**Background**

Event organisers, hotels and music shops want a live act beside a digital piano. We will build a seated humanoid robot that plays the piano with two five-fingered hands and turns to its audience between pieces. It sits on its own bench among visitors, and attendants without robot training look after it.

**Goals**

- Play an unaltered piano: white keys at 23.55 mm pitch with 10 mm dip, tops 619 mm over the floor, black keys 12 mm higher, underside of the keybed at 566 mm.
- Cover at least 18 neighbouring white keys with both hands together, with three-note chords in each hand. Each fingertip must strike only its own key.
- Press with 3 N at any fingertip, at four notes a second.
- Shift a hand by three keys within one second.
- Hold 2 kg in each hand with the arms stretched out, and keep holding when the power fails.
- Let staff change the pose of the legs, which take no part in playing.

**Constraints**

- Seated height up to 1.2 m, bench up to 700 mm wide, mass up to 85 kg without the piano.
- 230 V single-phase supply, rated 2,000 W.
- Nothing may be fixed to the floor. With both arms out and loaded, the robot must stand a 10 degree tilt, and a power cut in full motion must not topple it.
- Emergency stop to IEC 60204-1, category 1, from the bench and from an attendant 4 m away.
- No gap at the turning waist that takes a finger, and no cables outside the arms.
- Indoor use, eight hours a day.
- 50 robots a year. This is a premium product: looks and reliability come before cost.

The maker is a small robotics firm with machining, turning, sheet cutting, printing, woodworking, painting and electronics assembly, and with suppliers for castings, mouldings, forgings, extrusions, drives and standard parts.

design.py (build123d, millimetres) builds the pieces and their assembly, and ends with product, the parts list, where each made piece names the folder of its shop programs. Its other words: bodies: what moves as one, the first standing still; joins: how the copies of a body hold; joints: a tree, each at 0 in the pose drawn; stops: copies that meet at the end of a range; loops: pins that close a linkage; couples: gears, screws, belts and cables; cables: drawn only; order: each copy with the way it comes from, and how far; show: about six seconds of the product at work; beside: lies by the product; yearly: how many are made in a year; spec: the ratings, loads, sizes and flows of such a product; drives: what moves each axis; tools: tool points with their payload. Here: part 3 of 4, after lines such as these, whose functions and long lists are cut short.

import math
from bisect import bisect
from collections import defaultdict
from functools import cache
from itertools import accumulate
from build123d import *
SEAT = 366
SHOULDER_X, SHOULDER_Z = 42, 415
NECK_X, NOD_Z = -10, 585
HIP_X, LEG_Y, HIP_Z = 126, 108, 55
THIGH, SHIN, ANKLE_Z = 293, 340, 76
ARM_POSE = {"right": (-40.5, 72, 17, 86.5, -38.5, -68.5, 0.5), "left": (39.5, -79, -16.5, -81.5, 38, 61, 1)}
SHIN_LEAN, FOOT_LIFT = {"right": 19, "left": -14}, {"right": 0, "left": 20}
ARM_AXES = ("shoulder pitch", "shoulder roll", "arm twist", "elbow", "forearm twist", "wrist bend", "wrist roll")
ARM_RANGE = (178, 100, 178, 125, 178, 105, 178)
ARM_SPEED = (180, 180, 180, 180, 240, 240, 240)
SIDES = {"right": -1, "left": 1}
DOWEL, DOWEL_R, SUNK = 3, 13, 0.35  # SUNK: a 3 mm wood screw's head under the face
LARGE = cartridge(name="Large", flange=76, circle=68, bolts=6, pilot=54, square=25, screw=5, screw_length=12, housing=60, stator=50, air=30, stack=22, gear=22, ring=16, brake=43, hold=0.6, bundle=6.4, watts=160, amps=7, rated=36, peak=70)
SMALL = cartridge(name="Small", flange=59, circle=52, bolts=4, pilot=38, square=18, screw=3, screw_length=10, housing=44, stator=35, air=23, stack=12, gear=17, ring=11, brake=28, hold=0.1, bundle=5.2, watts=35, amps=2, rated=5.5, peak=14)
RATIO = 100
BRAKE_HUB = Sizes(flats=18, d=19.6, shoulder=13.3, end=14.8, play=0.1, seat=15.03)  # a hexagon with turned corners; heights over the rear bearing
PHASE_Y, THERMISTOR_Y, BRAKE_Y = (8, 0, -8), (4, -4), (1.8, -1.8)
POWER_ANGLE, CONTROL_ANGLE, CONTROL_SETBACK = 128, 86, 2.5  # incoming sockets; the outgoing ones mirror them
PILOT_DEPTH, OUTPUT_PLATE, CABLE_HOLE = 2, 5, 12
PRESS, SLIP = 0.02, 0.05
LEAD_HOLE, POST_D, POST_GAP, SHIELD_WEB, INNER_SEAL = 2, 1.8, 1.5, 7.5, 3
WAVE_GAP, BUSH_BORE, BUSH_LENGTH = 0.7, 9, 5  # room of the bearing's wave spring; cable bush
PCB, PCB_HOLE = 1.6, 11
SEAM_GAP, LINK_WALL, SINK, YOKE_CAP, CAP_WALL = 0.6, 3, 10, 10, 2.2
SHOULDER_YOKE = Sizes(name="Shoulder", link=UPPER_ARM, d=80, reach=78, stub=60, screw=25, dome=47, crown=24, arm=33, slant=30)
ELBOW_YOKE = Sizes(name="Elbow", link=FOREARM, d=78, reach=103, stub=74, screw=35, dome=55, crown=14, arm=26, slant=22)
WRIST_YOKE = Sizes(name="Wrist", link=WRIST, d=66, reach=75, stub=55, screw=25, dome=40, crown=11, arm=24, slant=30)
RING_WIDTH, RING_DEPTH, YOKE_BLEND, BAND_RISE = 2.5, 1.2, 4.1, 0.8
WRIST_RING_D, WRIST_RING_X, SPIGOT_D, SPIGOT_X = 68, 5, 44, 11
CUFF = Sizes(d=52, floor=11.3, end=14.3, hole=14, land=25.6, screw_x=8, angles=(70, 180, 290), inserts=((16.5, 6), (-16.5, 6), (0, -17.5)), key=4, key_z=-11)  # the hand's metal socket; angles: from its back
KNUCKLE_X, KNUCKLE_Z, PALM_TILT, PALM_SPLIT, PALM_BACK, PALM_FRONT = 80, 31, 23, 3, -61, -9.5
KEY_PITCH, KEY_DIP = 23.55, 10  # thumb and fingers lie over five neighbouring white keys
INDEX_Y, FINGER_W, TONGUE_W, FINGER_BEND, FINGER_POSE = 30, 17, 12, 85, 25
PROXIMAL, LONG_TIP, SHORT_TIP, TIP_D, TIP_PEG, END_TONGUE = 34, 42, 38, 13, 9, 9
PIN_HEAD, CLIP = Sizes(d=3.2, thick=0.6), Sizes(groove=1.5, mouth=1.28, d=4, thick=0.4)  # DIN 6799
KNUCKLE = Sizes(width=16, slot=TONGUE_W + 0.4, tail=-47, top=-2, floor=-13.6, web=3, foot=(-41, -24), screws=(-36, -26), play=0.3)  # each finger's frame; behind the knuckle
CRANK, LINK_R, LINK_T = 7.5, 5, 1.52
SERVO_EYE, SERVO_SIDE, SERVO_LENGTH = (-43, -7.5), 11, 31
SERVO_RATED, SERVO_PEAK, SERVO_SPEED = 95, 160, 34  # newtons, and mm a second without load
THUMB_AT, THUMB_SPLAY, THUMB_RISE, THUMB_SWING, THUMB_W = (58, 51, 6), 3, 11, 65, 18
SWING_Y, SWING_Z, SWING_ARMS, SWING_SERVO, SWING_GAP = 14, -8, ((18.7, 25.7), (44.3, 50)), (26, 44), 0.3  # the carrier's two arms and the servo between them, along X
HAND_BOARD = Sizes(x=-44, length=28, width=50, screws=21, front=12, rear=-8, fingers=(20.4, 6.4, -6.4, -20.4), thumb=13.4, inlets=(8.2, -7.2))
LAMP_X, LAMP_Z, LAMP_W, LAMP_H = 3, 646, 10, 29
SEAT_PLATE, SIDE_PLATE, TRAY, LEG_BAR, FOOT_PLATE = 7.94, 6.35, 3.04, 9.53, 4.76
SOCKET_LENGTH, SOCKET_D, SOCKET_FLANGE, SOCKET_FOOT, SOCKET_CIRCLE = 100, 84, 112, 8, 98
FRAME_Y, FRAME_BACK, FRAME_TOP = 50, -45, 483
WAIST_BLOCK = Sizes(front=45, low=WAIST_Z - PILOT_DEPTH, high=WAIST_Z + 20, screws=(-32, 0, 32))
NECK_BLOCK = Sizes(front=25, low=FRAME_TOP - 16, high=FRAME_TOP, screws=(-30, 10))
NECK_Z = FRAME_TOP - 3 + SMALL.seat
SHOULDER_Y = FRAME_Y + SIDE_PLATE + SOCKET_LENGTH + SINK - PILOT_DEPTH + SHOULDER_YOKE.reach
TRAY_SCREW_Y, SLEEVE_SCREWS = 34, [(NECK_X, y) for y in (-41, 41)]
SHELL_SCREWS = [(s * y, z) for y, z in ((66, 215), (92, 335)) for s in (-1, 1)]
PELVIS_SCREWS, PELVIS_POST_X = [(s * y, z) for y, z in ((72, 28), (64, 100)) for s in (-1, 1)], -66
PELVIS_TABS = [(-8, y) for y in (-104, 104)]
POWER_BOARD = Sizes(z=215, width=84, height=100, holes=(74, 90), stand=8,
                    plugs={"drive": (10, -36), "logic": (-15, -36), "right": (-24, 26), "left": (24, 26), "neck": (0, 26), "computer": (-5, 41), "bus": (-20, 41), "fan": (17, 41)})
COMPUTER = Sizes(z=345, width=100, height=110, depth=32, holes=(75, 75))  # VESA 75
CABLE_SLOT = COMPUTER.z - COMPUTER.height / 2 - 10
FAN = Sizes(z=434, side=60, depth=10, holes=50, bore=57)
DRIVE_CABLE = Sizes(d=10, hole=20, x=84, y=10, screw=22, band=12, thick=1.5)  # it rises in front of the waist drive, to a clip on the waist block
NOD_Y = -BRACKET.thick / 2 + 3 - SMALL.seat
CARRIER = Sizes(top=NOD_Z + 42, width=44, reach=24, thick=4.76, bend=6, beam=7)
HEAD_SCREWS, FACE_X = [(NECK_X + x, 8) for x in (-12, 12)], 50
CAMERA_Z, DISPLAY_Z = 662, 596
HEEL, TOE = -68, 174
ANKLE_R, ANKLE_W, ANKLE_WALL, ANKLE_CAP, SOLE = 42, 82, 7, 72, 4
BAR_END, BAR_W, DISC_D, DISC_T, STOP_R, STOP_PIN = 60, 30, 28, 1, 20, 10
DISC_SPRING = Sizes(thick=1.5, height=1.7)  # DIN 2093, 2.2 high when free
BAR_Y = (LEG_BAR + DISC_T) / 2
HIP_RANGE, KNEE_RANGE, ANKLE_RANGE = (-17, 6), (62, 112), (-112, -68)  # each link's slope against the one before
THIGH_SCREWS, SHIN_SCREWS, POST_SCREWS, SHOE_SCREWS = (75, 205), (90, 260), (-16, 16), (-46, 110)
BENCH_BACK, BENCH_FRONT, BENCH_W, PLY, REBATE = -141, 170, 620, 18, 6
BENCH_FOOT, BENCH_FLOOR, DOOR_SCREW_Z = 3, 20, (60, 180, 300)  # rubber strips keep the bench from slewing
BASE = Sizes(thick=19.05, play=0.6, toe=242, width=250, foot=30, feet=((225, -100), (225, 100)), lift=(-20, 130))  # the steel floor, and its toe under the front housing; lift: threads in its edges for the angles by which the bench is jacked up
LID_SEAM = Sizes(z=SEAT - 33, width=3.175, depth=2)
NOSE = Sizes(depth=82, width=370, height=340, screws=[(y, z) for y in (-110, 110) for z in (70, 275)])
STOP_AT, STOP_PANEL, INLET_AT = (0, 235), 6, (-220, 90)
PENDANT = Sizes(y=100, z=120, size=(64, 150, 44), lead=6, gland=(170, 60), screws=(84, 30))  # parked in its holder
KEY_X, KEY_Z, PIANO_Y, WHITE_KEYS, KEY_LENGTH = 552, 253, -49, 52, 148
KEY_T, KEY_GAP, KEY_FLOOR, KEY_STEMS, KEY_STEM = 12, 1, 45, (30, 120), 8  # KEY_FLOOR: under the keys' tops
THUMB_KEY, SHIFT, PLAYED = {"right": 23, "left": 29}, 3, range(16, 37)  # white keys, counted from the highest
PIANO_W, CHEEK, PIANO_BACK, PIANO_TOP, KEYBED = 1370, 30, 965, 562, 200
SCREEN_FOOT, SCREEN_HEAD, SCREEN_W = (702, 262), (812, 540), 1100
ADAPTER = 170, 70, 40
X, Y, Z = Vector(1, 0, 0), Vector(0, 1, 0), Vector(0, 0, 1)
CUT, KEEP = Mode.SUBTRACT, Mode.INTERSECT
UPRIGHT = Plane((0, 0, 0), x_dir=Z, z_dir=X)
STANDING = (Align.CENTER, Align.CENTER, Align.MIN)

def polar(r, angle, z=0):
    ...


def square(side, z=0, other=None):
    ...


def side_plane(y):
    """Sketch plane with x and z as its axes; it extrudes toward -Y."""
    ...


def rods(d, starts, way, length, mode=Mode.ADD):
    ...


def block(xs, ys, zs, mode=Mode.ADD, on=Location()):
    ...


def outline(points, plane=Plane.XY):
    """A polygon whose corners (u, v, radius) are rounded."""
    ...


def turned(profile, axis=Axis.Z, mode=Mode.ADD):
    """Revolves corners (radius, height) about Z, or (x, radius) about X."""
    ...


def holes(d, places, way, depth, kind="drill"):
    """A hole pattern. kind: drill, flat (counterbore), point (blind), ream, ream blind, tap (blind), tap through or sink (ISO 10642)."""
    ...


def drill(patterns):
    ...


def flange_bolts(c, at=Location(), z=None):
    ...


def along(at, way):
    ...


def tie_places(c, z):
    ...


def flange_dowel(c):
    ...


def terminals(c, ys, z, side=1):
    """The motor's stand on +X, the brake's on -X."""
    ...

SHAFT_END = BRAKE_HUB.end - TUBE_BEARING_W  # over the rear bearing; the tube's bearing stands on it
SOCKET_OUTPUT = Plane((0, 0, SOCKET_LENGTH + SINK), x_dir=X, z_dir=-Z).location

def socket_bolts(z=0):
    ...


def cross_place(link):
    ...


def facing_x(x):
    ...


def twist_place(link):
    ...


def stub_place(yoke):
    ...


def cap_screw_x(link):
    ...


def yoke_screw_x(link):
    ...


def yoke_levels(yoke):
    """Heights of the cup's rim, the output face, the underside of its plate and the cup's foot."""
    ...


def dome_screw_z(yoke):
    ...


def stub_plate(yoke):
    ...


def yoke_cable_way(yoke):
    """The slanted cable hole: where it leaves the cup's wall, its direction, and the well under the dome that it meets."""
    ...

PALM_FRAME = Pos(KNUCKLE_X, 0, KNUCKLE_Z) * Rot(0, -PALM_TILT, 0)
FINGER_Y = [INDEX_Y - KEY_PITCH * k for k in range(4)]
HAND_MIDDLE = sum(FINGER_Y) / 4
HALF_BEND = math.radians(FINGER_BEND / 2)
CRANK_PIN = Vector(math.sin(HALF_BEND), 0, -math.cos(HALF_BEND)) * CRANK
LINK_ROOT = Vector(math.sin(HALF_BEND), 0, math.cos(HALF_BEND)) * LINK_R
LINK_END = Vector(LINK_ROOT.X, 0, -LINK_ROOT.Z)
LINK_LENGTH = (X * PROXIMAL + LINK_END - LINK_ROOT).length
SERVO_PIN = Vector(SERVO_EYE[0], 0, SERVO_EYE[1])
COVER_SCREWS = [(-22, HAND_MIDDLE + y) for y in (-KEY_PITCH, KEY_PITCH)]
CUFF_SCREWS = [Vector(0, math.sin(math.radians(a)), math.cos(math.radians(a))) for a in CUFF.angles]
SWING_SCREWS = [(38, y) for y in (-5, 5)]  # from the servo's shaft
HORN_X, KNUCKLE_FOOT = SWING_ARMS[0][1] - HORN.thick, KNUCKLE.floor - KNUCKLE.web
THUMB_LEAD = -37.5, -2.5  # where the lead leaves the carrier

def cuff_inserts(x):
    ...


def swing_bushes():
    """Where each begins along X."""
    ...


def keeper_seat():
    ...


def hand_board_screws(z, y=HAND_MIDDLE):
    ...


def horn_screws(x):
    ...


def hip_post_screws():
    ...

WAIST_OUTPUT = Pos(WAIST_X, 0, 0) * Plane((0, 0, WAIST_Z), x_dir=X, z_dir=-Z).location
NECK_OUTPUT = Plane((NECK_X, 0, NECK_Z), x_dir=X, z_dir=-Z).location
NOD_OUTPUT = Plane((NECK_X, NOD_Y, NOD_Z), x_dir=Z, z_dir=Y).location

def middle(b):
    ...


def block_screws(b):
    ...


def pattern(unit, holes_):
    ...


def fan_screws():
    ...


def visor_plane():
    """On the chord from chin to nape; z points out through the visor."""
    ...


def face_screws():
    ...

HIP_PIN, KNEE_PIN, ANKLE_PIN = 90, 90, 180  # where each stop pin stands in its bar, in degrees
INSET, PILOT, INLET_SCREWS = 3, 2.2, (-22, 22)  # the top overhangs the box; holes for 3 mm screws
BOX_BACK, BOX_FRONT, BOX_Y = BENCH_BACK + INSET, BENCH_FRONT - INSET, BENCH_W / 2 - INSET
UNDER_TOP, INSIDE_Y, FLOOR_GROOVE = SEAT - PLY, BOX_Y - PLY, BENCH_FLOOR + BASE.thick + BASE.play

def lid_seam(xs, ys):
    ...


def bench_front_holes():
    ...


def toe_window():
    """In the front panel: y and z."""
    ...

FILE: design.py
def make_bench_front():
    with BuildPart() as part:
        block((BOX_FRONT - PLY, BOX_FRONT), (-INSIDE_Y - REBATE, INSIDE_Y + REBATE), (BENCH_FOOT, UNDER_TOP + REBATE))
        extrude(outline(toe_window(), Plane.YZ.offset(BOX_FRONT - PLY)), amount=PLY, mode=CUT)
        lid_seam((BOX_FRONT - LID_SEAM.depth, BOX_FRONT), (-BOX_Y, BOX_Y))
        drill(bench_front_holes())
    return part.part


def bench_floor_holes():
    edge = INSIDE_Y + REBATE - BASE.play / 2
    return [holes(8, BASE.feet, Z, 12, "tap"), *(holes(8, [(x, s * edge, BASE.thick / 2) for x in BASE.lift], Y * -s, 14, "tap") for s in (-1, 1))]


def make_bench_floor(drilled=True):
    edge, back, front = INSIDE_Y + REBATE - BASE.play / 2, BOX_BACK + PLY + BASE.play, BOX_FRONT - PLY
    half = [(back, edge, 3), (front, edge, 3), (front, BASE.width / 2, 3), (BASE.toe, BASE.width / 2, 20)]
    with BuildPart() as part:
        extrude(outline([*half, *((x, -y, r) for x, y, r in reversed(half))]), amount=BASE.thick)
        drill(bench_floor_holes() if drilled else [])
    return part.part


def make_toe_foot():
    with BuildPart() as part:
        rods(BASE.foot, [Vector()], -Z, BENCH_FLOOR)
        rods(8, [Vector()], Z, 10)
    return part.part


def door_screws():
    return [(BOX_BACK, s * (BOX_Y - PLY / 2), z) for s in (-1, 1) for z in DOOR_SCREW_Z]


def door_holes():
    """For the stop button, the pendant's lead and the air."""
    return [holes(22.5, [(BOX_BACK + PLY, *STOP_AT)], -X, PLY), holes(12, [(BOX_BACK + PLY, *PENDANT.gland), *((BOX_BACK + PLY, y, z) for y in range(-120, 121, 30) for z in (70, 300))], -X, PLY)]


def holder_screws():
    return square(PENDANT.screws[0], 2, PENDANT.screws[1])[::2]


def door_screw_holes():
    return [holes(3, door_screws(), X, PLY, "sink"), holes(PILOT, [(BOX_BACK, INLET_AT[0] + y, INLET_AT[1]) for y in INLET_SCREWS] + [(BOX_BACK, PENDANT.y - p.X, PENDANT.z + p.Y) for p in holder_screws()], X, 15)]


def button_pocket():
    """Thins the panel to what the button's nut clamps: place, way in, diameter, depth."""
    return Vector(BOX_BACK + PLY, *STOP_AT), -X, 45, PLY - STOP_PANEL


INLET = 28, 48  # cut-out for an IEC 60320 C14 inlet with switch and fuse


def inlet_outline(extra=0):
    return [(INLET_AT[0] + p.X, INLET_AT[1] + p.Y, 4.2) for p in square(INLET[0] + extra, 0, INLET[1] + extra)]


def make_bench_back():
    with BuildPart() as part:
        block((BOX_BACK, BOX_BACK + PLY), (-BOX_Y, BOX_Y), (BENCH_FOOT, UNDER_TOP - 0.5))
        extrude(outline(inlet_outline(0.4), Plane.YZ.offset(BOX_BACK)), amount=PLY, mode=CUT)
        lid_seam((BOX_BACK, BOX_BACK + LID_SEAM.depth), (-BOX_Y, BOX_Y))
        start, way, d, depth = button_pocket()
        rods(d, [start], way, depth, CUT)
        drill(door_holes() + door_screw_holes())
    return part.part


def make_bench_housing():
    """It covers the floor's toe, and its rim stays clear of the ground."""
    def bulge(inset):
        with BuildPart() as shape:
            half = NOSE.width / 2 - inset
            extrude(outline([(BOX_FRONT - inset, -half), (BOX_FRONT + NOSE.depth - inset, -half, 70 - inset), (BOX_FRONT + NOSE.depth - inset, half, 70 - inset), (BOX_FRONT - inset, half)], Plane.XY.offset(BENCH_FOOT - inset)), amount=NOSE.height - BENCH_FOOT)
            fillet([e for e in shape.edges().group_by(Axis.Z)[-1] if e.center().X > BOX_FRONT + 1], 55 - inset)
        return shape.part

    screws = [(BOX_FRONT, y, z) for y, z in NOSE.screws]
    with BuildPart() as room:
        add(bulge(3))
        rods(11, screws, X, NOSE.depth, CUT)
    with BuildPart() as part:
        add(bulge(0))
        add(room.part, mode=CUT)
        rods(3.3, screws, X, 16, CUT)
    return part.part


def make_cabinet_unit(unit):
    """Supply, safety relay or fuse block on its mounting flange; z stands off the panel."""
    depth, width, height = unit.size
    with BuildPart() as part:
        Box(width, height, depth, align=STANDING)
        Box(unit.screws[0] + 10, height, 2, align=STANDING)
        rods(3.4, square(unit.screws[0], 0, unit.screws[1]), Z, 2, CUT)
    return part.part


def make_stop_button():
    with BuildPart() as part:
        add(make_mushroom())
        rods(22, [Vector()], -Z, 50)
    return part.part


def make_bench_foot():
    with BuildPart() as part:
        block((BOX_BACK, BOX_FRONT), (-PLY / 2, PLY / 2), (0, BENCH_FOOT))
    return part.part


def make_pendant_holder():
    """A pocket, open at the top and slit for the lead; y is up and z stands off the panel."""
    width, _, depth = PENDANT.size
    with BuildPart() as part:
        Box(PENDANT.screws[0] + 10, 50, 2, align=STANDING)
        Box(width + 7, 50, depth + 7, align=STANDING)
        block((-width / 2 - 0.5, width / 2 + 0.5), (-22, 25), (3, depth + 4), CUT)
        block((-5, 5), (-25, 25), (depth / 2 - 2, depth + 7), CUT)
        rods(3.4, holder_screws(), -Z, 2, CUT)
    return part.part


def make_pendant():
    """Mushroom, reset and brake release."""
    width, length, depth = PENDANT.size
    with BuildPart() as part:
        block((-width / 2, width / 2), (0, length), (0, depth))
        fillet(part.edges().filter_by(Axis.Z), 6)
        rods(22, [(0, y, depth) for y in (62, 90, 125)], Z, 5)
        add(Pos(0, 125, depth) * make_mushroom())
    return part.part


def make_mushroom():
    with BuildPart() as part:
        turned([(0, 0), (15, 0), (15, 8), (10, 8), (10, 16), (20, 16), (20, 26, 7), (0, 28)])
    return part.part


def make_lead_gland():
    r = PENDANT.lead / 2
    with BuildPart() as part:
        turned([(r, -PLY), (6, -PLY), (6, 0), (9, 0), (9, 3), (5, 14), (r, 14)])
    return part.part


def make_mains_inlet():
    with BuildPart() as part:
        extrude(outline([(p.X, p.Y, 4.2) for p in square(INLET[0], 0, INLET[1])]), amount=-30)
        extrude(outline([(p.X, p.Y, 4) for p in square(54, 0, 56)]), amount=2)
        block((-12, 12), (-21, -3), (-14, 2), CUT)
        block((-9, 9), (8, 20), (2, 5))
        rods(3.4, [X * x for x in INLET_SCREWS], Z, 2, CUT)
    return part.part


# ================================================================ the piano that it plays; heights over the seat, y from its middle
def make_piano_case():
    half, (foot_x, foot_z), (head_x, head_z), front = PIANO_W / 2, SCREEN_FOOT, SCREEN_HEAD, KEY_X - 15
    cheek = [(front, KEYBED, 14), (PIANO_BACK, KEYBED), (PIANO_BACK, PIANO_TOP, 4), (head_x - 10, PIANO_TOP, 8), (foot_x - 4, KEY_Z + 42, 110), (front, KEY_Z + 24, 14)]
    core = [(front + 3, KEYBED + 4), (PIANO_BACK - 4, KEYBED + 4), (PIANO_BACK - 4, PIANO_TOP - 4), (head_x - 6, PIANO_TOP - 4, 6), (head_x - 12, head_z + 2), (head_x, head_z), (foot_x, foot_z), (foot_x, KEY_Z - KEY_FLOOR), (KEY_X - 2, KEY_Z - KEY_FLOOR), (KEY_X - 2, KEY_Z - 12), (front + 3, KEY_Z - 12, 4)]
    with BuildPart() as part:
        extrude(outline(core, Plane.XZ), amount=half - CHEEK, both=True)
        for s in (-1, 1):
            extrude(outline(cheek, side_plane(s * half)), amount=s * CHEEK)
            block((KEY_X - 2, foot_x), (s * (WHITE_KEYS * KEY_PITCH / 2 + 1), s * (half - CHEEK)), (KEY_Z - KEY_FLOOR, KEY_Z + 8))
            extrude(outline([(640, KEYBED + 6), (930, KEYBED + 6), (930, -SEAT), (555, -SEAT), (555, 60 - SEAT, 8), (700, 60 - SEAT, 10), (700, 40, 150), (640, 130, 60)], side_plane(s * (half - 10))), amount=s * 45)
        block((912, 930), (20 - half, half - 20), (-120, KEYBED + 6))
    return part.part


def black_keys():
    """Middle of each black key, from the lowest A down the y axis."""
    shift = {0: 2.5, 2: -2, 3: 2, 5: -2.5, 6: 0}
    return [(WHITE_KEYS / 2 - k - 1) * KEY_PITCH - shift[k % 7] for k in range(WHITE_KEYS - 1) if k % 7 in shift]


def key_y(k):
    return (k + 0.5 - WHITE_KEYS / 2) * KEY_PITCH


def make_white_keys():
    """The key bed, with the keys that the robot doesn't play in one piece"""
    half = WHITE_KEYS * KEY_PITCH / 2
    with BuildPart() as part:
        block((KEY_X, KEY_X + KEY_LENGTH), (-half, half), (KEY_Z - KEY_FLOOR, KEY_Z))
        with Locations(*[(KEY_X + KEY_LENGTH / 2, k * KEY_PITCH - half, KEY_Z) for k in range(1, WHITE_KEYS)]):
            Box(KEY_LENGTH, KEY_GAP, 30, mode=CUT)
        reach = (KEY_PITCH + KEY_GAP) / 2
        block((KEY_X, KEY_X + KEY_LENGTH), (key_y(PLAYED[0]) - reach, key_y(PLAYED[-1]) + reach), (KEY_Z - KEY_T - KEY_DIP, KEY_Z), CUT)
        rods(KEY_STEM + 0.2, [(KEY_X + x, key_y(k), KEY_Z) for k in PLAYED for x in KEY_STEMS], -Z, KEY_FLOOR, CUT)
    return part.part


def make_white_key():
    with BuildPart() as part:
        block((0, KEY_LENGTH), ((KEY_GAP - KEY_PITCH) / 2, (KEY_PITCH - KEY_GAP) / 2), (-KEY_T, 0))
        rods(KEY_STEM, [X * x for x in KEY_STEMS], -Z, KEY_FLOOR - KEY_DIP - 1)
    return part.part


def make_black_key():
    with BuildPart() as part:
        extrude(outline([(50, 0), (SCREEN_FOOT[0] - KEY_X, 0), (SCREEN_FOOT[0] - KEY_X, 12), (56, 12)], Plane.XZ), amount=5.5, both=True)
    return part.part


def screen_plane():
    foot, head = (Vector(x, 0, z) for x, z in (SCREEN_FOOT, SCREEN_HEAD))
    return Plane((foot + head) / 2, x_dir=-Y, z_dir=(-Y).cross(head - foot))


def make_piano_screen():
    with BuildPart() as part:
        Box(SCREEN_W, math.dist(SCREEN_FOOT, SCREEN_HEAD) - 30, 1, align=STANDING)
    return part.part


def make_piano_adapter():
    with BuildPart() as part:
        Box(*ADAPTER, align=STANDING)
        fillet(part.edges().group_by(Axis.Z)[-1], 4)
    return part.part


# ================================================================ where each copy stands, what it moves with, and the order of assembly
places, bodies = defaultdict(list), {"bench": []}
joints, joins, drives, couples, loops, stops, tools, cables = [], [], [], [], [], [], [], []
ON_SEAT = Pos(0, 0, SEAT)


def point(at, p=(0, 0, 0)):
    return (at * Pos(p)).position


def digits(v):
    return [round(c, 5) for c in v]


class Stage:
    """What is built together, step by step."""

    def __init__(self, name):
        self.name, self.steps = name, []

    def put(self, copies, way=None, travel=0):
        """copies: (piece, place, body) of all that go in at this step."""
        names = []
        for piece, at, on in copies:
            places[piece].append(at)
            names.append(f"{piece}-{len(places[piece])}")
            bodies.setdefault(on, []).append(names[-1])
        self.steps.append({"put": names, **({"from": digits(way), "travel": travel} if way else {})})
        return names

    def one(self, piece, at, on, way=None, travel=0):
        return self.put([(piece, at, on)], way, travel)[0]

    def drive(self, piece, at, points, way, on, well=3):
        """Screws and inserts: they go in along way, down a well."""
        length = float(piece.rpartition("x")[2])
        return self.put([(piece, at * Plane(Vector(p), z_dir=-way).location, on) for p in points], along(at, -way), length + well)

    def pin(self, piece, at, centre, way, on, travel):
        length = float(piece.rpartition("x")[2])
        return self.one(piece, at * Plane(Vector(centre) - way * length / 2, z_dir=way).location, on, along(at, way), travel)

    def detour(self, *moves):
        """The last step's way out, where it is not straight."""
        self.steps[-1] = {"put": self.steps[-1]["put"], "path": [digits(move) for move in moves]}

    def add(self, stage, way, travel):
        self.steps += [{"group": stage.name, "steps": stage.steps}, {"put": ["@" + stage.name], "from": digits(way), "travel": travel}]


def join(how, first, *others):
    joins.extend([other, first, how] for other in others)


def hinge(name, on, moves, at, axis, span=None, **more):
    joints.append({"name": name, "type": "hinge", "on": on, "moves": moves, "at": digits(at), "axis": digits(axis), **({"range": [round(a, 3) for a in span]} if span else {}), **more})


def cable(d, *stations, finish="black rubber"):
    """stations: body, its frame, then pairs of point and direction in that frame."""
    cables.append({"d": d, "finish": finish, "through": [[on, digits(point(at, p)), digits(along(at, Vector(way).normalized()))] for on, at, *pairs in stations for p, way in pairs]})


def wires(d, *stations, colours=("red", "black")):
    """Single wires that run side by side."""
    aside = lambda way: (Z.cross(Vector(way)) + Y * 0.001).normalized() * d
    for k, colour in enumerate(colours):
        shift = k - (len(colours) - 1) / 2
        cable(d, *((on, at, *((Vector(p) + aside(way) * shift, way) for p, way in pairs)) for on, at, *pairs in stations), finish=colour + " plastic")

def build_cartridge(c, name, at, out, case_body, out_body, span, speed, axis=None):
    """The case stands at `at`, the output at `out`. With an axis the case is the link that moves."""
    stage, rotor_body, size, up = Stage(name + " cartridge"), name + " rotor", c.name + " ", along(at, Z)
    rings = lambda z: [("Bearing outer ring", at * Pos(0, 0, z), case_body), ("Bearing inner ring", at * Pos(0, 0, z), rotor_body)]
    housing = stage.one(size + "motor housing", at, case_body)
    stage.one("Wave spring", at * Pos(0, 0, c.gear + 1 - WAVE_GAP), case_body, up, 40)
    front = stage.put(rings(c.gear + 1), up, 40)
    stator = stage.one(size + "stator", at, case_body, up, 30)
    spindle = Stage(name + " spindle")
    shaft = spindle.one(size + "rotor shaft", at, rotor_body)
    rotor = spindle.one(size + "rotor", at, rotor_body, up, 45)
    stage.add(spindle, up, 50)
    closure = Stage(name + " shield")
    shield = closure.one(size + "end shield", at, case_body)
    rear = closure.put(rings(c.rear), -up, 10)
    stage.add(closure, up, 25)
    wave = stage.one(size + "wave generator", at, rotor_body, -up, 12)  # the press bears on the shaft's rear end, which is still bare
    hub = stage.one("Brake hub", at * Pos(0, 0, c.rear), rotor_body, up, 20)
    inner_seal = stage.one("Inner seal", at * Pos(0, 0, c.hub + 0.5), rotor_body, -up, 5)
    brake, _ = stage.put([(size + "brake", at, case_body), (size + "brake disc", at, rotor_body)], up, 20)
    motor_ring = stage.one("Motor encoder ring", at * Pos(0, 0, c.rear + BRAKE_HUB.shoulder), rotor_body, up, 8)
    key = stage.pin("Dowel 3x8", at, flange_dowel(c) - Z, -Z, case_body, 8)
    case, output = stage.put([(size + "reducer", at, case_body), (size + "reducer output", out, out_body)], -up, 15)
    seal = stage.one(size + "output seal", at, case_body, -up, 12)
    tube = stage.one(size + "cable tube", out, out_body, up, 75)  # from behind, the way that the seal's lip points
    steady = stage.put([(f"Tube bearing {ring} ring", at * Pos(0, 0, c.rear + SHAFT_END), on) for ring, on in (("outer", rotor_body), ("inner", out_body))], up, 12)
    output_ring = stage.one("Output encoder ring", out * Pos(0, 0, c.rear + BRAKE_HUB.end), out_body, up, 8)
    dowel = stage.pin("Dowel 3x10", out, X * DOWEL_R, -Z, out_body, 8)
    driver, top = Stage(name + " driver"), at * Pos(0, 0, c.board)
    board = driver.one(size + "driver board", top, case_body)
    join("solder", board, driver.one("Encoder head", top, case_body, -up, 5))
    stage.add(driver, up, 12)
    stage.drive("Screw M2x25", at, tie_places(c, c.board + PCB), -Z, case_body)
    join("snap", board, stage.one(size + "grommet", top, case_body, up, 5))
    join("press", housing, case, key)
    join("press", wave, inner_seal)
    join("press", shaft, front[1], rear[1], wave, hub)
    join("press", tube, output, steady[1])
    join("press", shield, rear[0])
    join("press", case, seal)
    join("press", output, dowel)
    join("glue", housing, stator, front[0])
    join("glue", shaft, rotor)
    join("glue", hub, motor_ring, steady[0])
    join("glue", shield, brake)
    join("glue", tube, output_ring)
    parent, child = (out_body, case_body) if axis else (case_body, out_body)
    hinge(name, parent, child, at.position, axis or -up, span)
    hinge(rotor_body, case_body, rotor_body, at.position, up)
    couples.append({"follows": rotor_body, "drive": name, "ratio": RATIO, "between": [wave, output], "unit": True})
    drives.append({"joint": name, "by": [stator, rotor], "rated": c.rated, "peak": c.peak, "speed": speed, "brake": True})
    for d, ys, side in ((1, PHASE_Y, 1), (0.6, THERMISTOR_Y, 1), (0.6, BRAKE_Y, -1)):  # the posts' pins, in the board's receptacles
        for tip in terminals(c, ys, c.board - POST_GAP, side):
            cable(d, (case_body, at, (tip, Z), (tip + Z * POST_GAP, Z)), finish="brass")
    return stage


def mount_cartridge(stage, c, name, at, out, case_body, *rest):
    stage.add(build_cartridge(c, name, at, out, case_body, *rest), along(at, -Z), 80)
    stage.drive(f"Screw M3x{c.ring + 9}", at, flange_bolts(c, z=c.gear - c.ring), Z, case_body)


def bolt_to_output(stage, c, out, on, well=3):
    stage.drive(f"Screw M{c.screw}x{c.screw_length}", out, square(c.square, -OUTPUT_PLATE), Z, on, well)


def bushed(piece, at, on, *plates):
    """A piece with a bush in the far end of each cable hole. plates: the output that the hole faces, and the hole's length."""
    stage = Stage(f"{on} {piece.lower()}")
    copy = stage.one(piece, at, on)
    for out, length in plates:
        join("glue", copy, stage.one("Cable bush", out * Pos(0, 0, -max(length, BUSH_LENGTH)), on, along(out, Z), length + 5))
    return stage


def build_socket(name, at, out, *rest):
    stage, foot = Stage(name + " socket"), at * SOCKET_OUTPUT.inverse()
    stage.one("Joint socket", foot, rest[0])
    mount_cartridge(stage, LARGE, name, at, out, *rest)
    return stage, foot


# ---------------------------------------------------------------- cable ways
# The leads are loose high-flex cores without a common sheath. Each has a plug of its own, 8 wide at most, and they are threaded one by one.
PAIR, CONTROL, COAX, LEAD = 2.6, 1.9, 2, 3  # 2 x 0.5 mm2 FEP; 3 x 0.14 mm2 FEP; the camera's; the computer's
ARM_FEEDS = "pitch", "roll", "elbow", "elbow", "wrist", "wrist", "wrist", "wrist"  # the pair that feeds each board, the hand's last
THREE_WIRES = "red", "black", "white"


def at_socket(c, name, side):
    """A lead's arch and the mouth of its socket on a driver board; side: 1 incoming, -1 outgoing."""
    r, angle, rise = (c.mouth + CONTROL_SETBACK, CONTROL_ANGLE, 2.2) if name == "control" else (c.mouth, POWER_ANGLE, 1.4)
    way, top = polar(side, side * angle), c.board + PCB
    return [(polar(r / 2, side * angle, top + 4.5), way), (polar(r, side * angle, top + rise), way)][::side]


class Harness:
    """Leads that run side by side from board to board."""

    def __init__(self, *names):
        self.leads, self.way, self.across = {name: [] for name in names}, Z, Y

    def thickness(self, name):
        return {"control": CONTROL, "coax": COAX}.get(name, PAIR)

    def run(self, *stations):
        for on, at, p, way in ((on, at, *pair) for on, at, *pairs in stations for pair in pairs):
            way, step = along(at, Vector(way).normalized()), 360 / len(self.leads)
            if self.way.cross(way).length > 0.001:
                self.across = self.across.rotate(Axis((0, 0, 0), self.way.cross(way)), self.way.get_angle(way))
            self.way = way
            for k, (name, lead) in enumerate(self.leads.items()):
                lane = self.thickness(name) / 2 / math.sin(math.radians(step / 2)) if step < 360 else 0
                lead.append((on, Location(), (point(at, p) + self.across.rotate(Axis((0, 0, 0), way), k * step) * lane, way)))

    def end(self, name, *stations):
        cable(self.thickness(name), *self.leads.pop(name), *stations, finish={"control": "blue plastic", "coax": "black rubber"}.get(name, "red plastic"))

    def board(self, c, at, on, feed, onward):
        """The control lead and the board's own pair plug in here; onward: the pair of the next board."""
        for name in (feed, "control"):
            self.end(name, (on, at, *at_socket(c, name, 1)))
            if onward and name in (onward, "control"):
                self.leads[name] = [(on, at, *at_socket(c, name, -1))]


def behind_board(c, at, on):
    return on, at, ((7, 0, c.board + PCB + 8), (-1, 0, -1))


def in_bore(c, at, on, way):
    """Through grommet and tube; way: Z toward the board, -Z toward the output."""
    return (on, at, *[(Z * z, way) for z in (c.hub, c.board - 3, c.board + PCB)][:: int(way.Z)])


def yoke_run(yoke, at, on):
    """With a slack turn under the yoke's cap, over which the twist of both its joints spreads."""
    opening, way, well = yoke_cable_way(yoke)
    (rim, face, _, foot), r = yoke_levels(yoke), yoke.link.d / 2 - 17
    meet = opening + way * ((well - opening.X) / way.X)
    turn = [(polar(r, a, foot - 1), polar(1, a - 90)) for a in (100, 10, -80)]
    return (on, at, ((-yoke.reach, 0, 0), X), ((-2 - yoke.stub, 0, 0), X), ((well, 0, rim + 2), -Z), (meet - way * 7, -way), (opening - way * 2, -way), *turn, ((-7, -4, foot), (0.5, 1, 0.3)), ((0, 0, face - 6), Z))


def housing_run(link, at, on):
    """With a service loop under the barrel's cap, by which the twist cartridge is plugged before it goes into its bore."""
    top, r, down = point(cross_place(link), Z * (link.cross.board + PCB)).Z, link.cross.housing / 2 - 7, link.cross.housing / 2 + 4
    loop = [(polar(r, a, top + 6.8), polar(1, a - 90)) for a in (190, 110)]
    return on, at, *loop, ((down - 9, 5, top + 6.8), (1, -0.6, 0)), ((down, 0, top - 4), -Z), ((down + 12, 0, 12), X)


# ---------------------------------------------------------------- hands
def curl(bend):
    """How far the crossed link bends the second segment."""
    root = point(Rot(0, -bend, 0), LINK_ROOT) - X * PROXIMAL
    corner = math.acos((root.length**2 + LINK_R**2 - LINK_LENGTH**2) / (2 * root.length * LINK_R))
    return (math.degrees(math.atan2(LINK_END.Z, LINK_END.X) - math.atan2(root.Z, root.X) - corner) + 180) % 360 - 180


def fit_bushes(stage, segment, at, width, on):
    for s in (-1, 1):
        join("press", segment, stage.one("Finger bush", at * Plane(Y * s * width / 2, z_dir=Y * -s).location, on, along(at, Y * s), 5))


def fit_pivot(stage, cheeks, at, centre, head, width, on, clip_from):
    """A headed pin through both cheeks, and its clip. head: the side that the pin comes from."""
    place = at * Plane(centre, x_dir=-clip_from, z_dir=head).location
    pin = stage.one(f"Pivot pin 2x{width}", place, on, along(at, head), width + 4)
    join("press", cheeks, pin)
    join("snap", pin, stage.one("Pin clip", place * Pos(0, 0, -width / 2 - SLIP - CLIP.thick), on, along(at, clip_from), 6))


def build_finger(name, knuckle, on, bend, span, length, head):
    """The pins of link and crank are shut in by the cheeks beside them."""
    stage, across = Stage(name), along(knuckle, Y)
    base = knuckle * Rot(0, bend, 0)
    end = base * Pos(PROXIMAL, 0, 0) * Rot(0, curl(bend), 0)
    root, eye, crank, tail = point(knuckle, LINK_ROOT), point(end, LINK_END), point(base, CRANK_PIN), point(knuckle, SERVO_PIN)
    push = (crank - tail).normalized()
    first, second, link, case, rod = (f"{name} {part}" for part in ("base", "end", "link", "servo", "rod"))
    tip = Stage(name + " tip")
    segment = tip.one("Long finger end" if length == LONG_TIP else "Short finger end", end, second)
    fit_bushes(tip, segment, end, END_TONGUE, second)
    join("glue", segment, tip.one("Fingertip", end * Plane((length - TIP_D, 0, 0), z_dir=X).location, second, along(end, X), 10))
    tip.one("Finger link", Plane(root - across * LINK_T / 2, x_dir=eye - root, z_dir=across).location, link, along(end, -Z), 15)
    join("press", segment, tip.pin("Dowel 2x8", end, LINK_END, Y, second, 12))
    proximal = stage.one("Finger base", base, first)
    fit_bushes(stage, proximal, base, TONGUE_W, first)
    stage.add(tip, along(base, -Z), 25)
    servo = stage.put([(piece, Plane(p, x_dir=push, z_dir=push.cross(across)).location, b) for piece, p, b in (("Finger servo", tail, case), ("Finger servo rod", crank, rod))], along(base, -Z), 15)
    fit_pivot(stage, proximal, base, X * PROXIMAL, head, KNUCKLE.width, first, Z)
    join("press", proximal, stage.pin("Dowel 2x12", base, CRANK_PIN, Y, first, 16))
    hinge(name, on, first, knuckle.position, across, (-bend, span - bend))
    hinge(name + " middle", first, second, end.position, across)
    hinge(link, on, link, root, across)
    hinge(case, on, case, tail, across)
    joints.append({"name": rod, "type": "slide", "on": case, "moves": rod, "at": digits(crank), "axis": digits(push)})
    loops.extend([{"between": [link, second], "at": digits(eye), "axis": digits(across)}, {"between": [rod, first], "at": digits(crank), "axis": digits(across)}])
    lever = CRANK * math.cos(HALF_BEND) / 1000  # in metres, at the ends of the stroke
    drives.append({"joint": name, "by": servo, "rated": round(SERVO_RATED * lever, 2), "peak": round(SERVO_PEAK * lever, 2), "speed": round(math.degrees(SERVO_SPEED / CRANK))})
    return stage


def hand_socket(x, y):
    return (HAND_BOARD.x + x, y, PALM_SPLIT + PCB + 4.2), X * -math.copysign(1, x)


def build_finger_unit(name, knuckle, on, length, head):
    """A finger in its frame, changed as one. The walls of the palm's pocket shut the servo's pin in."""
    stage = Stage(name + " unit")
    cheeks = stage.one("Knuckle frame", knuckle, on)
    stage.add(build_finger(name, knuckle, on, FINGER_POSE, FINGER_BEND, length, head), along(knuckle, X), 60)
    for centre, clip_from in ((Vector(), -Z), (LINK_ROOT, Z)):
        fit_pivot(stage, cheeks, knuckle, centre, head, KNUCKLE.width, on, clip_from)
    join("press", cheeks, stage.pin("Dowel 2x16", knuckle, SERVO_PIN, head, on, 20))
    return stage


def build_hand(side, at):
    s, on, stage = -SIDES[side], side + " hand", Stage(side + " hand")
    flip = lambda p: Vector(Vector(p).X, s * Vector(p).Y, Vector(p).Z)
    frame, title, middle = at * PALM_FRAME, side.title(), s * HAND_MIDDLE
    palm = stage.one(title + " palm", at, on)
    join("press", palm, *stage.drive("Insert M3x6", at, cuff_inserts(CUFF.end), X, on))  # the inserts are melted in
    for finger, y, length, socket in zip(("index", "middle", "ring", "little"), FINGER_Y, (LONG_TIP, LONG_TIP, LONG_TIP, SHORT_TIP), HAND_BOARD.fingers):
        name, socket = f"{side} {finger} finger", HAND_MIDDLE + socket
        stage.add(build_finger_unit(name, frame * Pos(0, s * y, 0), on, length, Y * -s), along(frame, Z), 35)
        stage.drive("Screw M2x6", frame, [(x, s * y, KNUCKLE_FOOT - 3) for x in KNUCKLE.screws], Z, on, 12)
        top = SERVO_EYE[1] + SERVO_SIDE / 2
        wires(0.7, (name + " servo", frame, ((-24, s * y, top + 0.3), Z)), (on, frame, ((-26.5, s * (2 * y + socket) / 3, PALM_SPLIT + 5), (-1, s * (socket - y) / 4, 0.5)), hand_socket(HAND_BOARD.front, s * socket)), colours=THREE_WIRES)
    thumb, carrier_body, axis = Stage(side + " thumb unit"), side + " thumb carrier", at * Pos(0, s * SWING_Y, SWING_Z)
    knuckle = at * Pos(flip(THUMB_AT)) * Rot(0, 0, s * THUMB_SPLAY) * Rot(0, -THUMB_RISE, 0)
    for x, way in zip(swing_bushes(), (-X, X)):
        join("press", palm, stage.one("Swing bush", axis * Plane(X * x, z_dir=X).location, on, along(at, way), 16))
    carrier = thumb.one(title + " thumb carrier", at, carrier_body)
    thumb.add(build_finger(side + " thumb", knuckle, carrier_body, 0, 60, LONG_TIP, Y * s), along(knuckle, X), 60)
    for centre, clip_from in ((Vector(), -Z), (LINK_ROOT, Z), (SERVO_PIN, -X)):
        fit_pivot(thumb, carrier, knuckle, centre, Y * s, THUMB_W, carrier_body, clip_from)
    swing, lever = Stage(side + " swing servo"), axis * Rot(90 - 90 * s, 0, 0)
    servo = swing.put([("Swing servo", axis, on), ("Swing servo shaft", lever, carrier_body)])
    join("press", servo[1], swing.one("Swing horn", lever, carrier_body, along(at, -X), 6))
    thumb.add(swing, along(at, Y * -s), 40)
    thumb.drive("Screw M2x5", at, map(flip, horn_screws(SWING_ARMS[0][0] + 2)), X, carrier_body)
    stage.add(thumb, along(at, Y * s), 60)
    stage.drive("Screw M2x8", axis, [(x, y, -8) for x, y in SWING_SCREWS], Z, on, 8)
    join("press", carrier, stage.pin("Dowel 4x8", axis, X * (HORN_X - 4.1), -X, carrier_body, 22), stage.pin("Dowel 4x10", axis, X * (SWING_ARMS[1][0] + 5.1), X, carrier_body, 22))
    stage.drive("Tapping screw 2.2x13", at, [flip(keeper_seat())], Z, on)
    cuff = stage.one("Cuff", at * UPRIGHT.location, on, along(at, -X), 15)  # it shuts the rear pin in
    join("press", stage.pin("Dowel 4x16", at, (CUFF.end, 0, CUFF.key_z), -X, on, 22), cuff, palm)
    stage.drive("Countersunk screw M3x8", at, cuff_inserts(CUFF.floor), X, on, 10)
    hinge(side + " thumb swing", on, carrier_body, axis.position, along(at, X * -s), (0, THUMB_SWING))
    drives.append({"joint": side + " thumb swing", "by": servo, "rated": 0.3, "peak": 0.6, "speed": 107})
    stage.one("Hand board", frame * Pos(HAND_BOARD.x, middle, PALM_SPLIT + 2), on, along(frame, Z), 20)
    stage.drive("Tapping screw 2.2x6.5", frame, hand_board_screws(PALM_SPLIT + 2 + PCB, middle), -Z, on)
    stage.one("Hand cover" if side == "right" else "Left hand cover", at, on, along(frame, Z), 25)
    stage.drive("Tapping screw 2.2x9.5", frame, [flip((x, y, PALM_SPLIT - 4)) for x, y in COVER_SCREWS], Z, on)
    over = lambda y: (on, frame, ((-55, s * 5, PALM_SPLIT + 9), (1, 0, 0.5)), ((-33, y, PALM_SPLIT + 10), X), hand_socket(HAND_BOARD.front, y))
    wires(0.7, (on, at, (flip((28, 6, SWING_Z + 5)), Z), (flip((23, 6, 10)), (-0.3, 0, 1))), over(middle + s * HAND_BOARD.thumb), colours=THREE_WIRES)
    wires(0.7, (side + " thumb servo", knuckle, ((THUMB_LEAD[0], -s * SERVO_SIDE / 2, THUMB_LEAD[1]), Y * -s)), (carrier_body, at, (flip((22, 30, SWING_Z + 4)), Y * -s)),
          (on, at, (flip((22.5, SWING_Y, SWING_Z + 7.5)), Y * -s), (flip((22.5, 3.5, 5)), Z), (flip((22, 3.5, 11)), Z)), over(middle - s * HAND_BOARD.thumb), colours=THREE_WIRES)
    tools.append({"on": palm, "at": digits(point(frame, (0, middle, -20))), "payload_kg": 2})
    return stage


# ---------------------------------------------------------------- arms
def fit_cap(stage, piece, ring, at, height, screw_x, on):
    cap, up = Stage(f"{on} {piece.lower()}"), along(at, Z)
    join("glue", cap.one(piece, at, on), cap.one(f"Cap ring {ring}", at * Pos(0, 0, height - RING_DEPTH), on, up, 5))
    stage.add(cap, up, 10)
    stage.drive("Screw M2.5x8", at, [(screw_x, 0, 3)], -Z, on, height)


def shoulder_frame(side):
    return ON_SEAT * Plane((SHOULDER_X, SIDES[side] * SHOULDER_Y, SHOULDER_Z), x_dir=Y * SIDES[side], z_dir=Z).location


def arm_joint(side, k):
    pose = ARM_POSE[side][k]
    return (-ARM_RANGE[k] - pose, ARM_RANGE[k] - pose), ARM_SPEED[k]


def build_arm(stage, side):
    pose, on, out = ARM_POSE[side], "torso", SIDES[side]
    behind, harness = shoulder_frame(side) * stub_place(SHOULDER_YOKE), Harness(*dict.fromkeys(ARM_FEEDS), "control")
    harness.run((on, ON_SEAT, power_terminal(side), ((10, out * 26, 290), Z), ((SHOULDER_X - 5, out * 26, SHOULDER_Z - 30), Z), ((SHOULDER_X, out * 52, SHOULDER_Z), Y * out)), (on, behind, (Z * (LARGE.board + 16), -Z)))
    at = shoulder_frame(side) * Rot(pose[0], 0, 0)
    yokes = (SHOULDER_YOKE, ELBOW_YOKE, WRIST_YOKE)
    for k, (yoke, after) in enumerate(zip(yokes, (*yokes[1:], None))):
        link, c = yoke.link, yoke.link.cross
        yoke_body, link_body = f"{side} {yoke.name.lower()} yoke", f"{side} {link.name.lower()}"
        stage.add(bushed(yoke.name + " yoke", at, yoke_body, (at * stub_place(yoke), stub_plate(yoke)), (at * cross_place(link), OUTPUT_PLATE)), along(at, X), 20)
        stage.drive(f"Screw M{c.screw}x{yoke.screw}", at * stub_place(yoke), square(c.square, -stub_plate(yoke)), Z, yoke_body)
        stage.one(yoke.name + " dome", at, yoke_body, along(at, (X + Z).normalized()), 40)
        stage.drive("Screw M2.5x8", at, [(3 - yoke.stub, 0, dome_screw_z(yoke))], -X, yoke_body)
        bent = at * Rot(0, 0, pose[2 * k + 1])
        twist = bent * twist_place(link)
        beyond = bent * Pos(twist_place(link).position.X + (after.reach - PILOT_DEPTH if after else 0), 0, 0) * Rot(pose[2 * k + 2], 0, 0)
        unit = Stage(link_body)
        unit.one(link.name + " housing", bent, link_body)
        mount_cartridge(unit, link.twist, f"{side} {ARM_AXES[2 * k + 2]}", twist, beyond * (stub_place(after) if after else facing_x(0)), link_body,
                        f"{side} {after.name.lower()} yoke" if after else side + " hand", *arm_joint(side, 2 * k + 2))
        mount_cartridge(unit, c, f"{side} {ARM_AXES[2 * k + 1]}", bent * cross_place(link), at * cross_place(link), link_body, yoke_body, *arm_joint(side, 2 * k + 1), along(at, Z))
        stage.add(unit, along(at, Z), 75)
        bolt_to_output(stage, c, at * cross_place(link), yoke_body, 22)
        fit_cap(stage, link.name + " cap", link.ring, bent * Pos(0, 0, link.half - link.cap), link.cap, cap_screw_x(link), link_body)
        fit_cap(stage, yoke.name + " yoke cap", link.ring, at * Pos(0, 0, YOKE_CAP - link.half) * Rot(180, 0, 0), YOKE_CAP, yoke_screw_x(link), yoke_body)
        harness.board(c, behind, on, *ARM_FEEDS[2 * k : 2 * k + 2])
        harness.run(in_bore(c, behind, on, -Z), yoke_run(yoke, at, yoke_body), in_bore(c, bent * cross_place(link), link_body, Z))
        harness.board(c, bent * cross_place(link), link_body, *ARM_FEEDS[2 * k + 1 : 2 * k + 3])
        harness.run(housing_run(link, bent, link_body), behind_board(link.twist, twist, link_body))
        at, behind, on = beyond, twist, link_body
    hand, s = side + " hand", -SIDES[side]
    stage.add(bushed("Wrist ring", at * UPRIGHT.location, hand, (at * facing_x(0), SPIGOT_X)), along(at, X), 15)
    bolt_to_output(stage, SMALL, at * facing_x(0), hand)
    stage.add(build_hand(side, at), along(at, X), 15)
    for way in CUFF_SCREWS:
        stage.drive("Screw M3x8", at, [X * CUFF.screw_x + way * CUFF.land], -way, hand, 6)
    harness.board(SMALL, behind, on, *ARM_FEEDS[-2:])
    harness.run(in_bore(SMALL, behind, on, -Z), (hand, at, ((0, 0, 0), X), ((CUFF.floor, 0, 0), X), ((20.5, -s * 3, 8), Z)))
    for name, y in zip((ARM_FEEDS[-1], "control"), HAND_BOARD.inlets):
        harness.end(name, (hand, at * PALM_FRAME, hand_socket(HAND_BOARD.rear, s * HAND_MIDDLE + y)))


# ---------------------------------------------------------------- legs
def friction_hinge(stage, name, at, first, second, rubbing, pin, span, stopped=2):
    """first and second: copy, body and side (-1 or 1) of the two bars; rubbing: the disc and the bar that slides on it; pin: frame, place and bar of the stop pin; stopped: how many ends of the span it stops."""
    ((inner, inner_body, _), (outer, outer_body, _)), grip = sorted((first, second), key=lambda bar: bar[2]), BAR_Y + LEG_BAR / 2
    stage.one("Washer M10", at * Plane(Y * -grip, z_dir=-Y).location, inner_body, -Y, 10)
    stage.drive("Bolt M10x40", at, [Y * -(grip + 2)], Y, inner_body)
    stage.one("Disc spring", at * Plane(Y * grip, z_dir=Y).location, inner_body, Y, 20)
    stage.one("Lock nut M10", at * Plane(Y * (grip + DISC_SPRING.height), z_dir=Y).location, inner_body, Y, 18)
    frame, spot, (bar, bar_body, s) = pin
    stop = stage.pin("Dowel 10x20", frame, spot, Y * -s, bar_body, 25)
    join("press", bar, stop)
    hinge(name, first[1], second[1], at.position, Y, span, holds_by=rubbing)
    stops.extend({"joint": name, "at": round(a, 3), "between": [stop, (first if bar == second[0] else second)[0]]} for a in span[:stopped])


def build_leg(side):
    stage, lean = Stage(side + " leg"), SHIN_LEAN[side]
    drop = math.degrees(math.asin((SEAT + HIP_Z - ANKLE_Z - FOOT_LIFT[side] - SHIN * math.cos(math.radians(lean))) / THIGH))
    hip = ON_SEAT * Pos(HIP_X, SIDES[side] * LEG_Y, HIP_Z)
    thigh = hip * Rot(0, drop, 0)
    shin = thigh * Pos(THIGH, 0, 0) * Rot(0, 90 - lean - drop, 0)
    foot = Pos(point(shin, X * SHIN))
    to_floor = math.degrees(FOOT_LIFT[side] / (foot.position.X + TOE - HIP_X))  # the foot meets floor or bench before the hip's lower stop
    upper, lower, shoe_body = (f"{side} {part}" for part in ("thigh", "shin", "foot"))
    bar = lambda at, s: at * side_plane(s * BAR_Y + LEG_BAR / 2).location
    washer = lambda at, on: stage.one("Friction disc", at * side_plane(DISC_T / 2).location, on, Y, 10)
    stop = lambda angle: Vector(polar(STOP_R, angle).X, 0, polar(STOP_R, angle).Y)
    post = (stage.one("Hip post", bar(hip, -1), "bench"), "bench", -1)
    hip_disc = washer(hip, "bench")
    thigh_bar = (stage.one("Thigh bar", bar(thigh, 1), upper, Y, 20), upper, 1)
    friction_hinge(stage, side + " hip", hip, post, thigh_bar, [hip_disc, thigh_bar[0]], (thigh, stop(HIP_PIN), thigh_bar), (HIP_RANGE[0] - drop, to_floor), stopped=1)
    knee_disc = stage.one("Friction disc", shin * side_plane(DISC_T / 2).location, lower, -Y, 10)
    shin_bar = (stage.one("Shin bar", bar(shin, -1), lower, -Y, 20), lower, -1)
    friction_hinge(stage, side + " knee", shin, thigh_bar, shin_bar, [knee_disc, thigh_bar[0]], (shin, stop(KNEE_PIN), shin_bar), [a - 90 + lean + drop for a in KNEE_RANGE])
    for title, at, xs, y, on, halves, reach in (("Shin", shin, SHIN_SCREWS, -BAR_Y, lower, ("front", "back"), 50), ("Thigh", thigh, THIGH_SCREWS, BAR_Y, upper, ("top", "bottom"), 50)):
        cover = Stage(f"{on} cover")
        join("press", cover.one(f"{title} {halves[0]} cover", at, on), *cover.drive("Insert M4x8", at, [(x, y, BAR_W / 2) for x in xs], Z, on))  # the inserts are melted in
        stage.add(cover, along(at, Z), reach)
        stage.one(f"{title} {halves[1]} cover", at, on, along(shin, X), 420)
        if title == "Shin":
            stage.detour(along(at, -Z) * 35, along(at, X) * 80)
        stage.drive("Screw M4x40", at, [(x, y, -BAR_W / 2 - 4) for x in xs], Z, on, 32)
    boot, ground = Stage(side + " foot"), foot * Pos(0, 0, SOLE - ANKLE_Z)
    plate = boot.one("Foot plate", ground, shoe_body)
    ankle_post = (boot.one("Ankle post", bar(foot, 1), shoe_body, Z, 20), shoe_body, 1)
    boot.drive("Countersunk screw M5x16", ground, [(x, BAR_Y, 0) for x in POST_SCREWS], Z, shoe_body)
    shoe = boot.one("Shoe", foot, shoe_body, Z, 125)
    boot.drive("Countersunk wood screw 3x12", ground, [(x, 0, SUNK) for x in SHOE_SCREWS], Z, shoe_body)
    join("glue", plate, boot.one("Sole", foot * Pos(0, 0, -ANKLE_Z), shoe_body, -Z, 10))
    ankle_disc = washer(foot, shoe_body)
    stage.add(boot, -Z, 90)
    friction_hinge(stage, side + " ankle", foot, shin_bar, ankle_post, [ankle_disc, shin_bar[0]], (shin, X * SHIN + stop(ANKLE_PIN), shin_bar), [a + 90 - lean for a in ANKLE_RANGE])
    for joint in joints[-2:]:
        joint["after"] = {side + " hip": round(HIP_RANGE[0] - drop, 3)}
    for s in (-1, 1):
        join("snap", shoe, stage.one("Ankle cap", foot * Plane(Y * s * ANKLE_W / 2, z_dir=Y * s).location, shoe_body, Y * s, 10))
    return stage


# ---------------------------------------------------------------- torso and head
def shell_with_inserts(piece, screws, x, on):
    stage = Stage(piece.lower())
    join("press", stage.one(piece, ON_SEAT, on), *stage.drive("Insert M4x8", ON_SEAT, [(x, y, z) for y, z in screws], X, on))  # the inserts are melted in
    return stage


def build_tray():
    stage, at = Stage("electronics"), ON_SEAT * Plane.YZ.offset(FRAME_BACK - TRAY).location
    flat = lambda points, z: [(*p, z) for p in points]
    stage.one("Back plate", at, "torso")
    stage.one("Computer", at * Pos(0, COMPUTER.z, 0) * Rot(0, 180, 0), "torso", -X, 20)
    stage.drive("Screw M4x10", at, flat(pattern(COMPUTER, COMPUTER.holes), TRAY), -Z, "torso")
    stage.one("Fan", at * Pos(0, FAN.z, TRAY), "torso", X, 20)
    stage.drive("Screw M3x14", at, flat(fan_screws(), TRAY + FAN.depth), -Z, "torso")
    corners = pattern(POWER_BOARD, POWER_BOARD.holes)
    stage.put([("Board spacer", at * Pos(*p, TRAY), "torso") for p in corners], X, 10)
    stage.one("Power board", at * Pos(0, POWER_BOARD.z, TRAY + POWER_BOARD.stand), "torso", X, 10)
    stage.drive("Screw M3x14", at, flat(corners, TRAY + POWER_BOARD.stand + PCB), -Z, "torso")
    return stage


def power_terminal(name):
    y, z = POWER_BOARD.plugs[name]
    return (FRAME_BACK + POWER_BOARD.stand + PCB + 9, y, POWER_BOARD.z + z), X


def cable_clip():
    return Vector(WAIST_BLOCK.front + DRIVE_CABLE.thick + DRIVE_CABLE.d / 2, DRIVE_CABLE.y, middle(WAIST_BLOCK))


def build_frame():
    stage = Stage("torso frame")
    stage.add(bushed("Waist block", ON_SEAT, "torso", (ON_SEAT * WAIST_OUTPUT, OUTPUT_PLATE)), Z, 10)
    for s in (-1, 1):
        stage.one("Side plate", ON_SEAT * side_plane(s * FRAME_Y + (s > 0) * SIDE_PLATE).location, "torso", Y * s, 20)
        if s < 0:
            stage.one("Neck block", ON_SEAT, "torso", Y, 20)
        stage.drive("Screw M5x14", ON_SEAT, [(x, s * (FRAME_Y + SIDE_PLATE), z) for b in (WAIST_BLOCK, NECK_BLOCK) for x, z in block_screws(b)], Y * -s, "torso")
    stage.one("Cable clip", ON_SEAT * Pos(cable_clip()), "torso", X, 20)
    stage.drive("Screw M4x10", ON_SEAT, [(WAIST_BLOCK.front + DRIVE_CABLE.thick, DRIVE_CABLE.screw, middle(WAIST_BLOCK))], -X, "torso")
    neck = ON_SEAT * NECK_OUTPUT
    mount_cartridge(stage, SMALL, "neck yaw", neck, neck, "torso", "neck", (-60, 60), 120)
    stage.one("Neck sleeve", ON_SEAT, "torso", Z, 30)
    stage.drive("Tapping screw 2.9x25", ON_SEAT, [(x, y, NECK_BLOCK.low) for x, y in SLEEVE_SCREWS], Z, "torso")
    for side, s in SIDES.items():
        at = shoulder_frame(side) * stub_place(SHOULDER_YOKE)
        out = shoulder_frame(side) * Rot(ARM_POSE[side][0], 0, 0) * stub_place(SHOULDER_YOKE)
        socket, foot = build_socket(f"{side} {ARM_AXES[0]}", at, out, "torso", side + " shoulder yoke", *arm_joint(side, 0))
        stage.add(socket, Y * s, 20)
        stage.drive("Screw M6x14", foot, socket_bolts(SOCKET_FOOT), -Z, "torso")
    for name in ("computer", "bus"):
        y = POWER_BOARD.plugs[name][0]
        cable(LEAD, ("torso", ON_SEAT, power_terminal(name), ((-16, y, CABLE_SLOT - 11), Z), ((-27, y, CABLE_SLOT), -X), ((-54, y, CABLE_SLOT), -X), ((-64, y, CABLE_SLOT + 10), Z)))
    wires(1, ("torso", ON_SEAT, power_terminal("fan"), ((-14, 17, 275), Z), ((-40, 17, FAN.z - 35), Z), ((-40, 17, FAN.z - FAN.side / 2), Z)), colours=THREE_WIRES)
    return stage


def build_head(stage):
    neck, nod = ON_SEAT * NECK_OUTPUT, ON_SEAT * NOD_OUTPUT
    stage.add(bushed("Neck bracket", ON_SEAT, "neck", (neck, OUTPUT_PLATE)), Z, 60)
    bolt_to_output(stage, SMALL, neck, "neck")
    mount_cartridge(stage, SMALL, "neck pitch", nod, nod, "neck", "head", (-20, 25), 120)  # the chin comes down on the collar
    stage.add(bushed("Head carrier", ON_SEAT, "head", (nod, CARRIER.thick)), -Y, 70)
    stage.drive("Screw M3x10", nod, square(SMALL.square, -CARRIER.thick), Z, "head")
    head = Stage("head")
    shell = head.one("Head shell", ON_SEAT, "head")
    for s in (-1, 1):
        join("glue", shell, head.one("Ear lamp", ON_SEAT * Plane((LAMP_X, s * 82.5, LAMP_Z), x_dir=Z, z_dir=Y * s).location, "head", Y * s, 12))
        wires(0.9, ("head", ON_SEAT, ((LAMP_X, s * 73.5, LAMP_Z), Y * -s), ((20, s * 30, LAMP_Z + 4), (1, -s, 0)), ((36, s * 3, CAMERA_Z - 22), X), ((FACE_X + 1, s * 3, CAMERA_Z - 22), X), ((FACE_X + 5, s * 3, CAMERA_Z - 10), Z)))
    head.put([(piece, ON_SEAT * Plane((FACE_X, 0, z), x_dir=Y, z_dir=X).location, "head") for piece, z in (("Camera", CAMERA_Z), ("Display", DISPLAY_Z))], X, 40)
    head.drive("Tapping screw 2.2x6.5", ON_SEAT, [(FACE_X + 2, y, z) for y, z in face_screws()], -X, "head")
    stage.add(head, Z, 110)
    stage.drive("Screw M4x12", ON_SEAT, [(x, y, CARRIER.top + CARRIER.beam) for x, y in HEAD_SCREWS], -Z, "head")
    join("glue", shell, stage.one("Visor", ON_SEAT * visor_plane().location, "head", visor_plane().z_dir, 60))  # stretch-release tape, which is pulled out to open the head
    harness = Harness("neck", "control")
    harness.run(("torso", ON_SEAT, power_terminal("neck"), ((-4, 0, 280), Z)))
    harness.leads["coax"] = [("torso", ON_SEAT, ((-64, 12, CABLE_SLOT + 10), -Z), ((-54, 12, CABLE_SLOT), X), ((-30, 11, CABLE_SLOT), X), ((-14, 10, CABLE_SLOT + 25), Z))]
    harness.run(("torso", ON_SEAT, ((NECK_X, 0, 390), Z)), ("torso", neck, (Z * (SMALL.board + 16), -Z)))
    harness.board(SMALL, neck, "torso", "neck", "neck")
    harness.run(in_bore(SMALL, neck, "torso", -Z), ("neck", ON_SEAT, ((NECK_X, 0, NECK_Z + 5), Z), ((NECK_X, 14, NECK_Z + 20), (0, 1, 0.5)), ((NECK_X, 26, 548), (0, 0.3, 1)), ((NECK_X, 46, 564), (0, 0.6, 1)), ((NECK_X, 50, NOD_Z - 6), (0, -0.4, 1))))
    harness.board(SMALL, nod, "neck", "neck", None)
    harness.run(in_bore(SMALL, nod, "neck", -Z))
    harness.end("coax", ("head", ON_SEAT, ((NECK_X, NOD_Y - 6, NOD_Z), -Y), ((NECK_X + 11, NOD_Y - 16, NOD_Z + 3), (1, 0, 0.4)), ((26, -28, 622), (0.4, 0.3, 1)), ((38, -4, CAMERA_Z - 26), X), ((FACE_X - 3, -1, CAMERA_Z - 25), X),
                         ((FACE_X + 3, 0, CAMERA_Z - 10), Z)))
    wires(1, ("head", ON_SEAT, ((FACE_X + 3, 8, CAMERA_Z - 10), -Z), ((FACE_X + 3, 8, DISPLAY_Z + 27), -Z)), colours=THREE_WIRES)

def build_robot():
    stage, waist = Stage("robot"), ON_SEAT * WAIST_OUTPUT
    stage.one("Seat plate", ON_SEAT, "bench")
    socket, foot = build_socket("waist", waist, waist, "bench", "torso", (-60, 60), 90)
    stage.add(socket, Z, 20)
    stage.drive("Screw M6x14", foot, socket_bolts(SOCKET_FOOT), -Z, "bench")
    stage.add(shell_with_inserts("Pelvis front", PELVIS_SCREWS, PELVIS_POST_X, "bench"), X, 230)
    stage.drive("Screw M4x12", ON_SEAT, [(x, y, SEAT_PLATE + 5) for x, y in PELVIS_TABS], -Z, "bench")
    for side in SIDES:
        stage.add(build_leg(side), X, 90)
    stage.drive("Countersunk screw M5x20", ON_SEAT, hip_post_screws(), Z, "bench")
    stage.add(build_frame(), Z, 40)
    bolt_to_output(stage, LARGE, waist, "torso", 25)
    stage.add(build_tray(), -X, 30)
    stage.drive("Screw M4x10", ON_SEAT, [(FRAME_BACK - TRAY, s * TRAY_SCREW_Y, middle(b)) for s in (-1, 1) for b in (WAIST_BLOCK, NECK_BLOCK)], X, "torso")
    stage.one("Pelvis back", ON_SEAT, "bench", -X, 110)
    stage.drive("Screw M4x12", ON_SEAT, [(PELVIS_POST_X - 4, y, z) for y, z in PELVIS_SCREWS], X, "bench")
    build_head(stage)
    for side in SIDES:
        build_arm(stage, side)
    stage.add(shell_with_inserts("Chest", SHELL_SCREWS, FRAME_BACK, "torso"), X, 160)
    stage.one("Back", ON_SEAT, "torso", -X, 110)
    stage.drive("Screw M4x16", ON_SEAT, [(FRAME_BACK - TRAY - 4, y, z) for y, z in SHELL_SCREWS], X, "torso")
    return stage
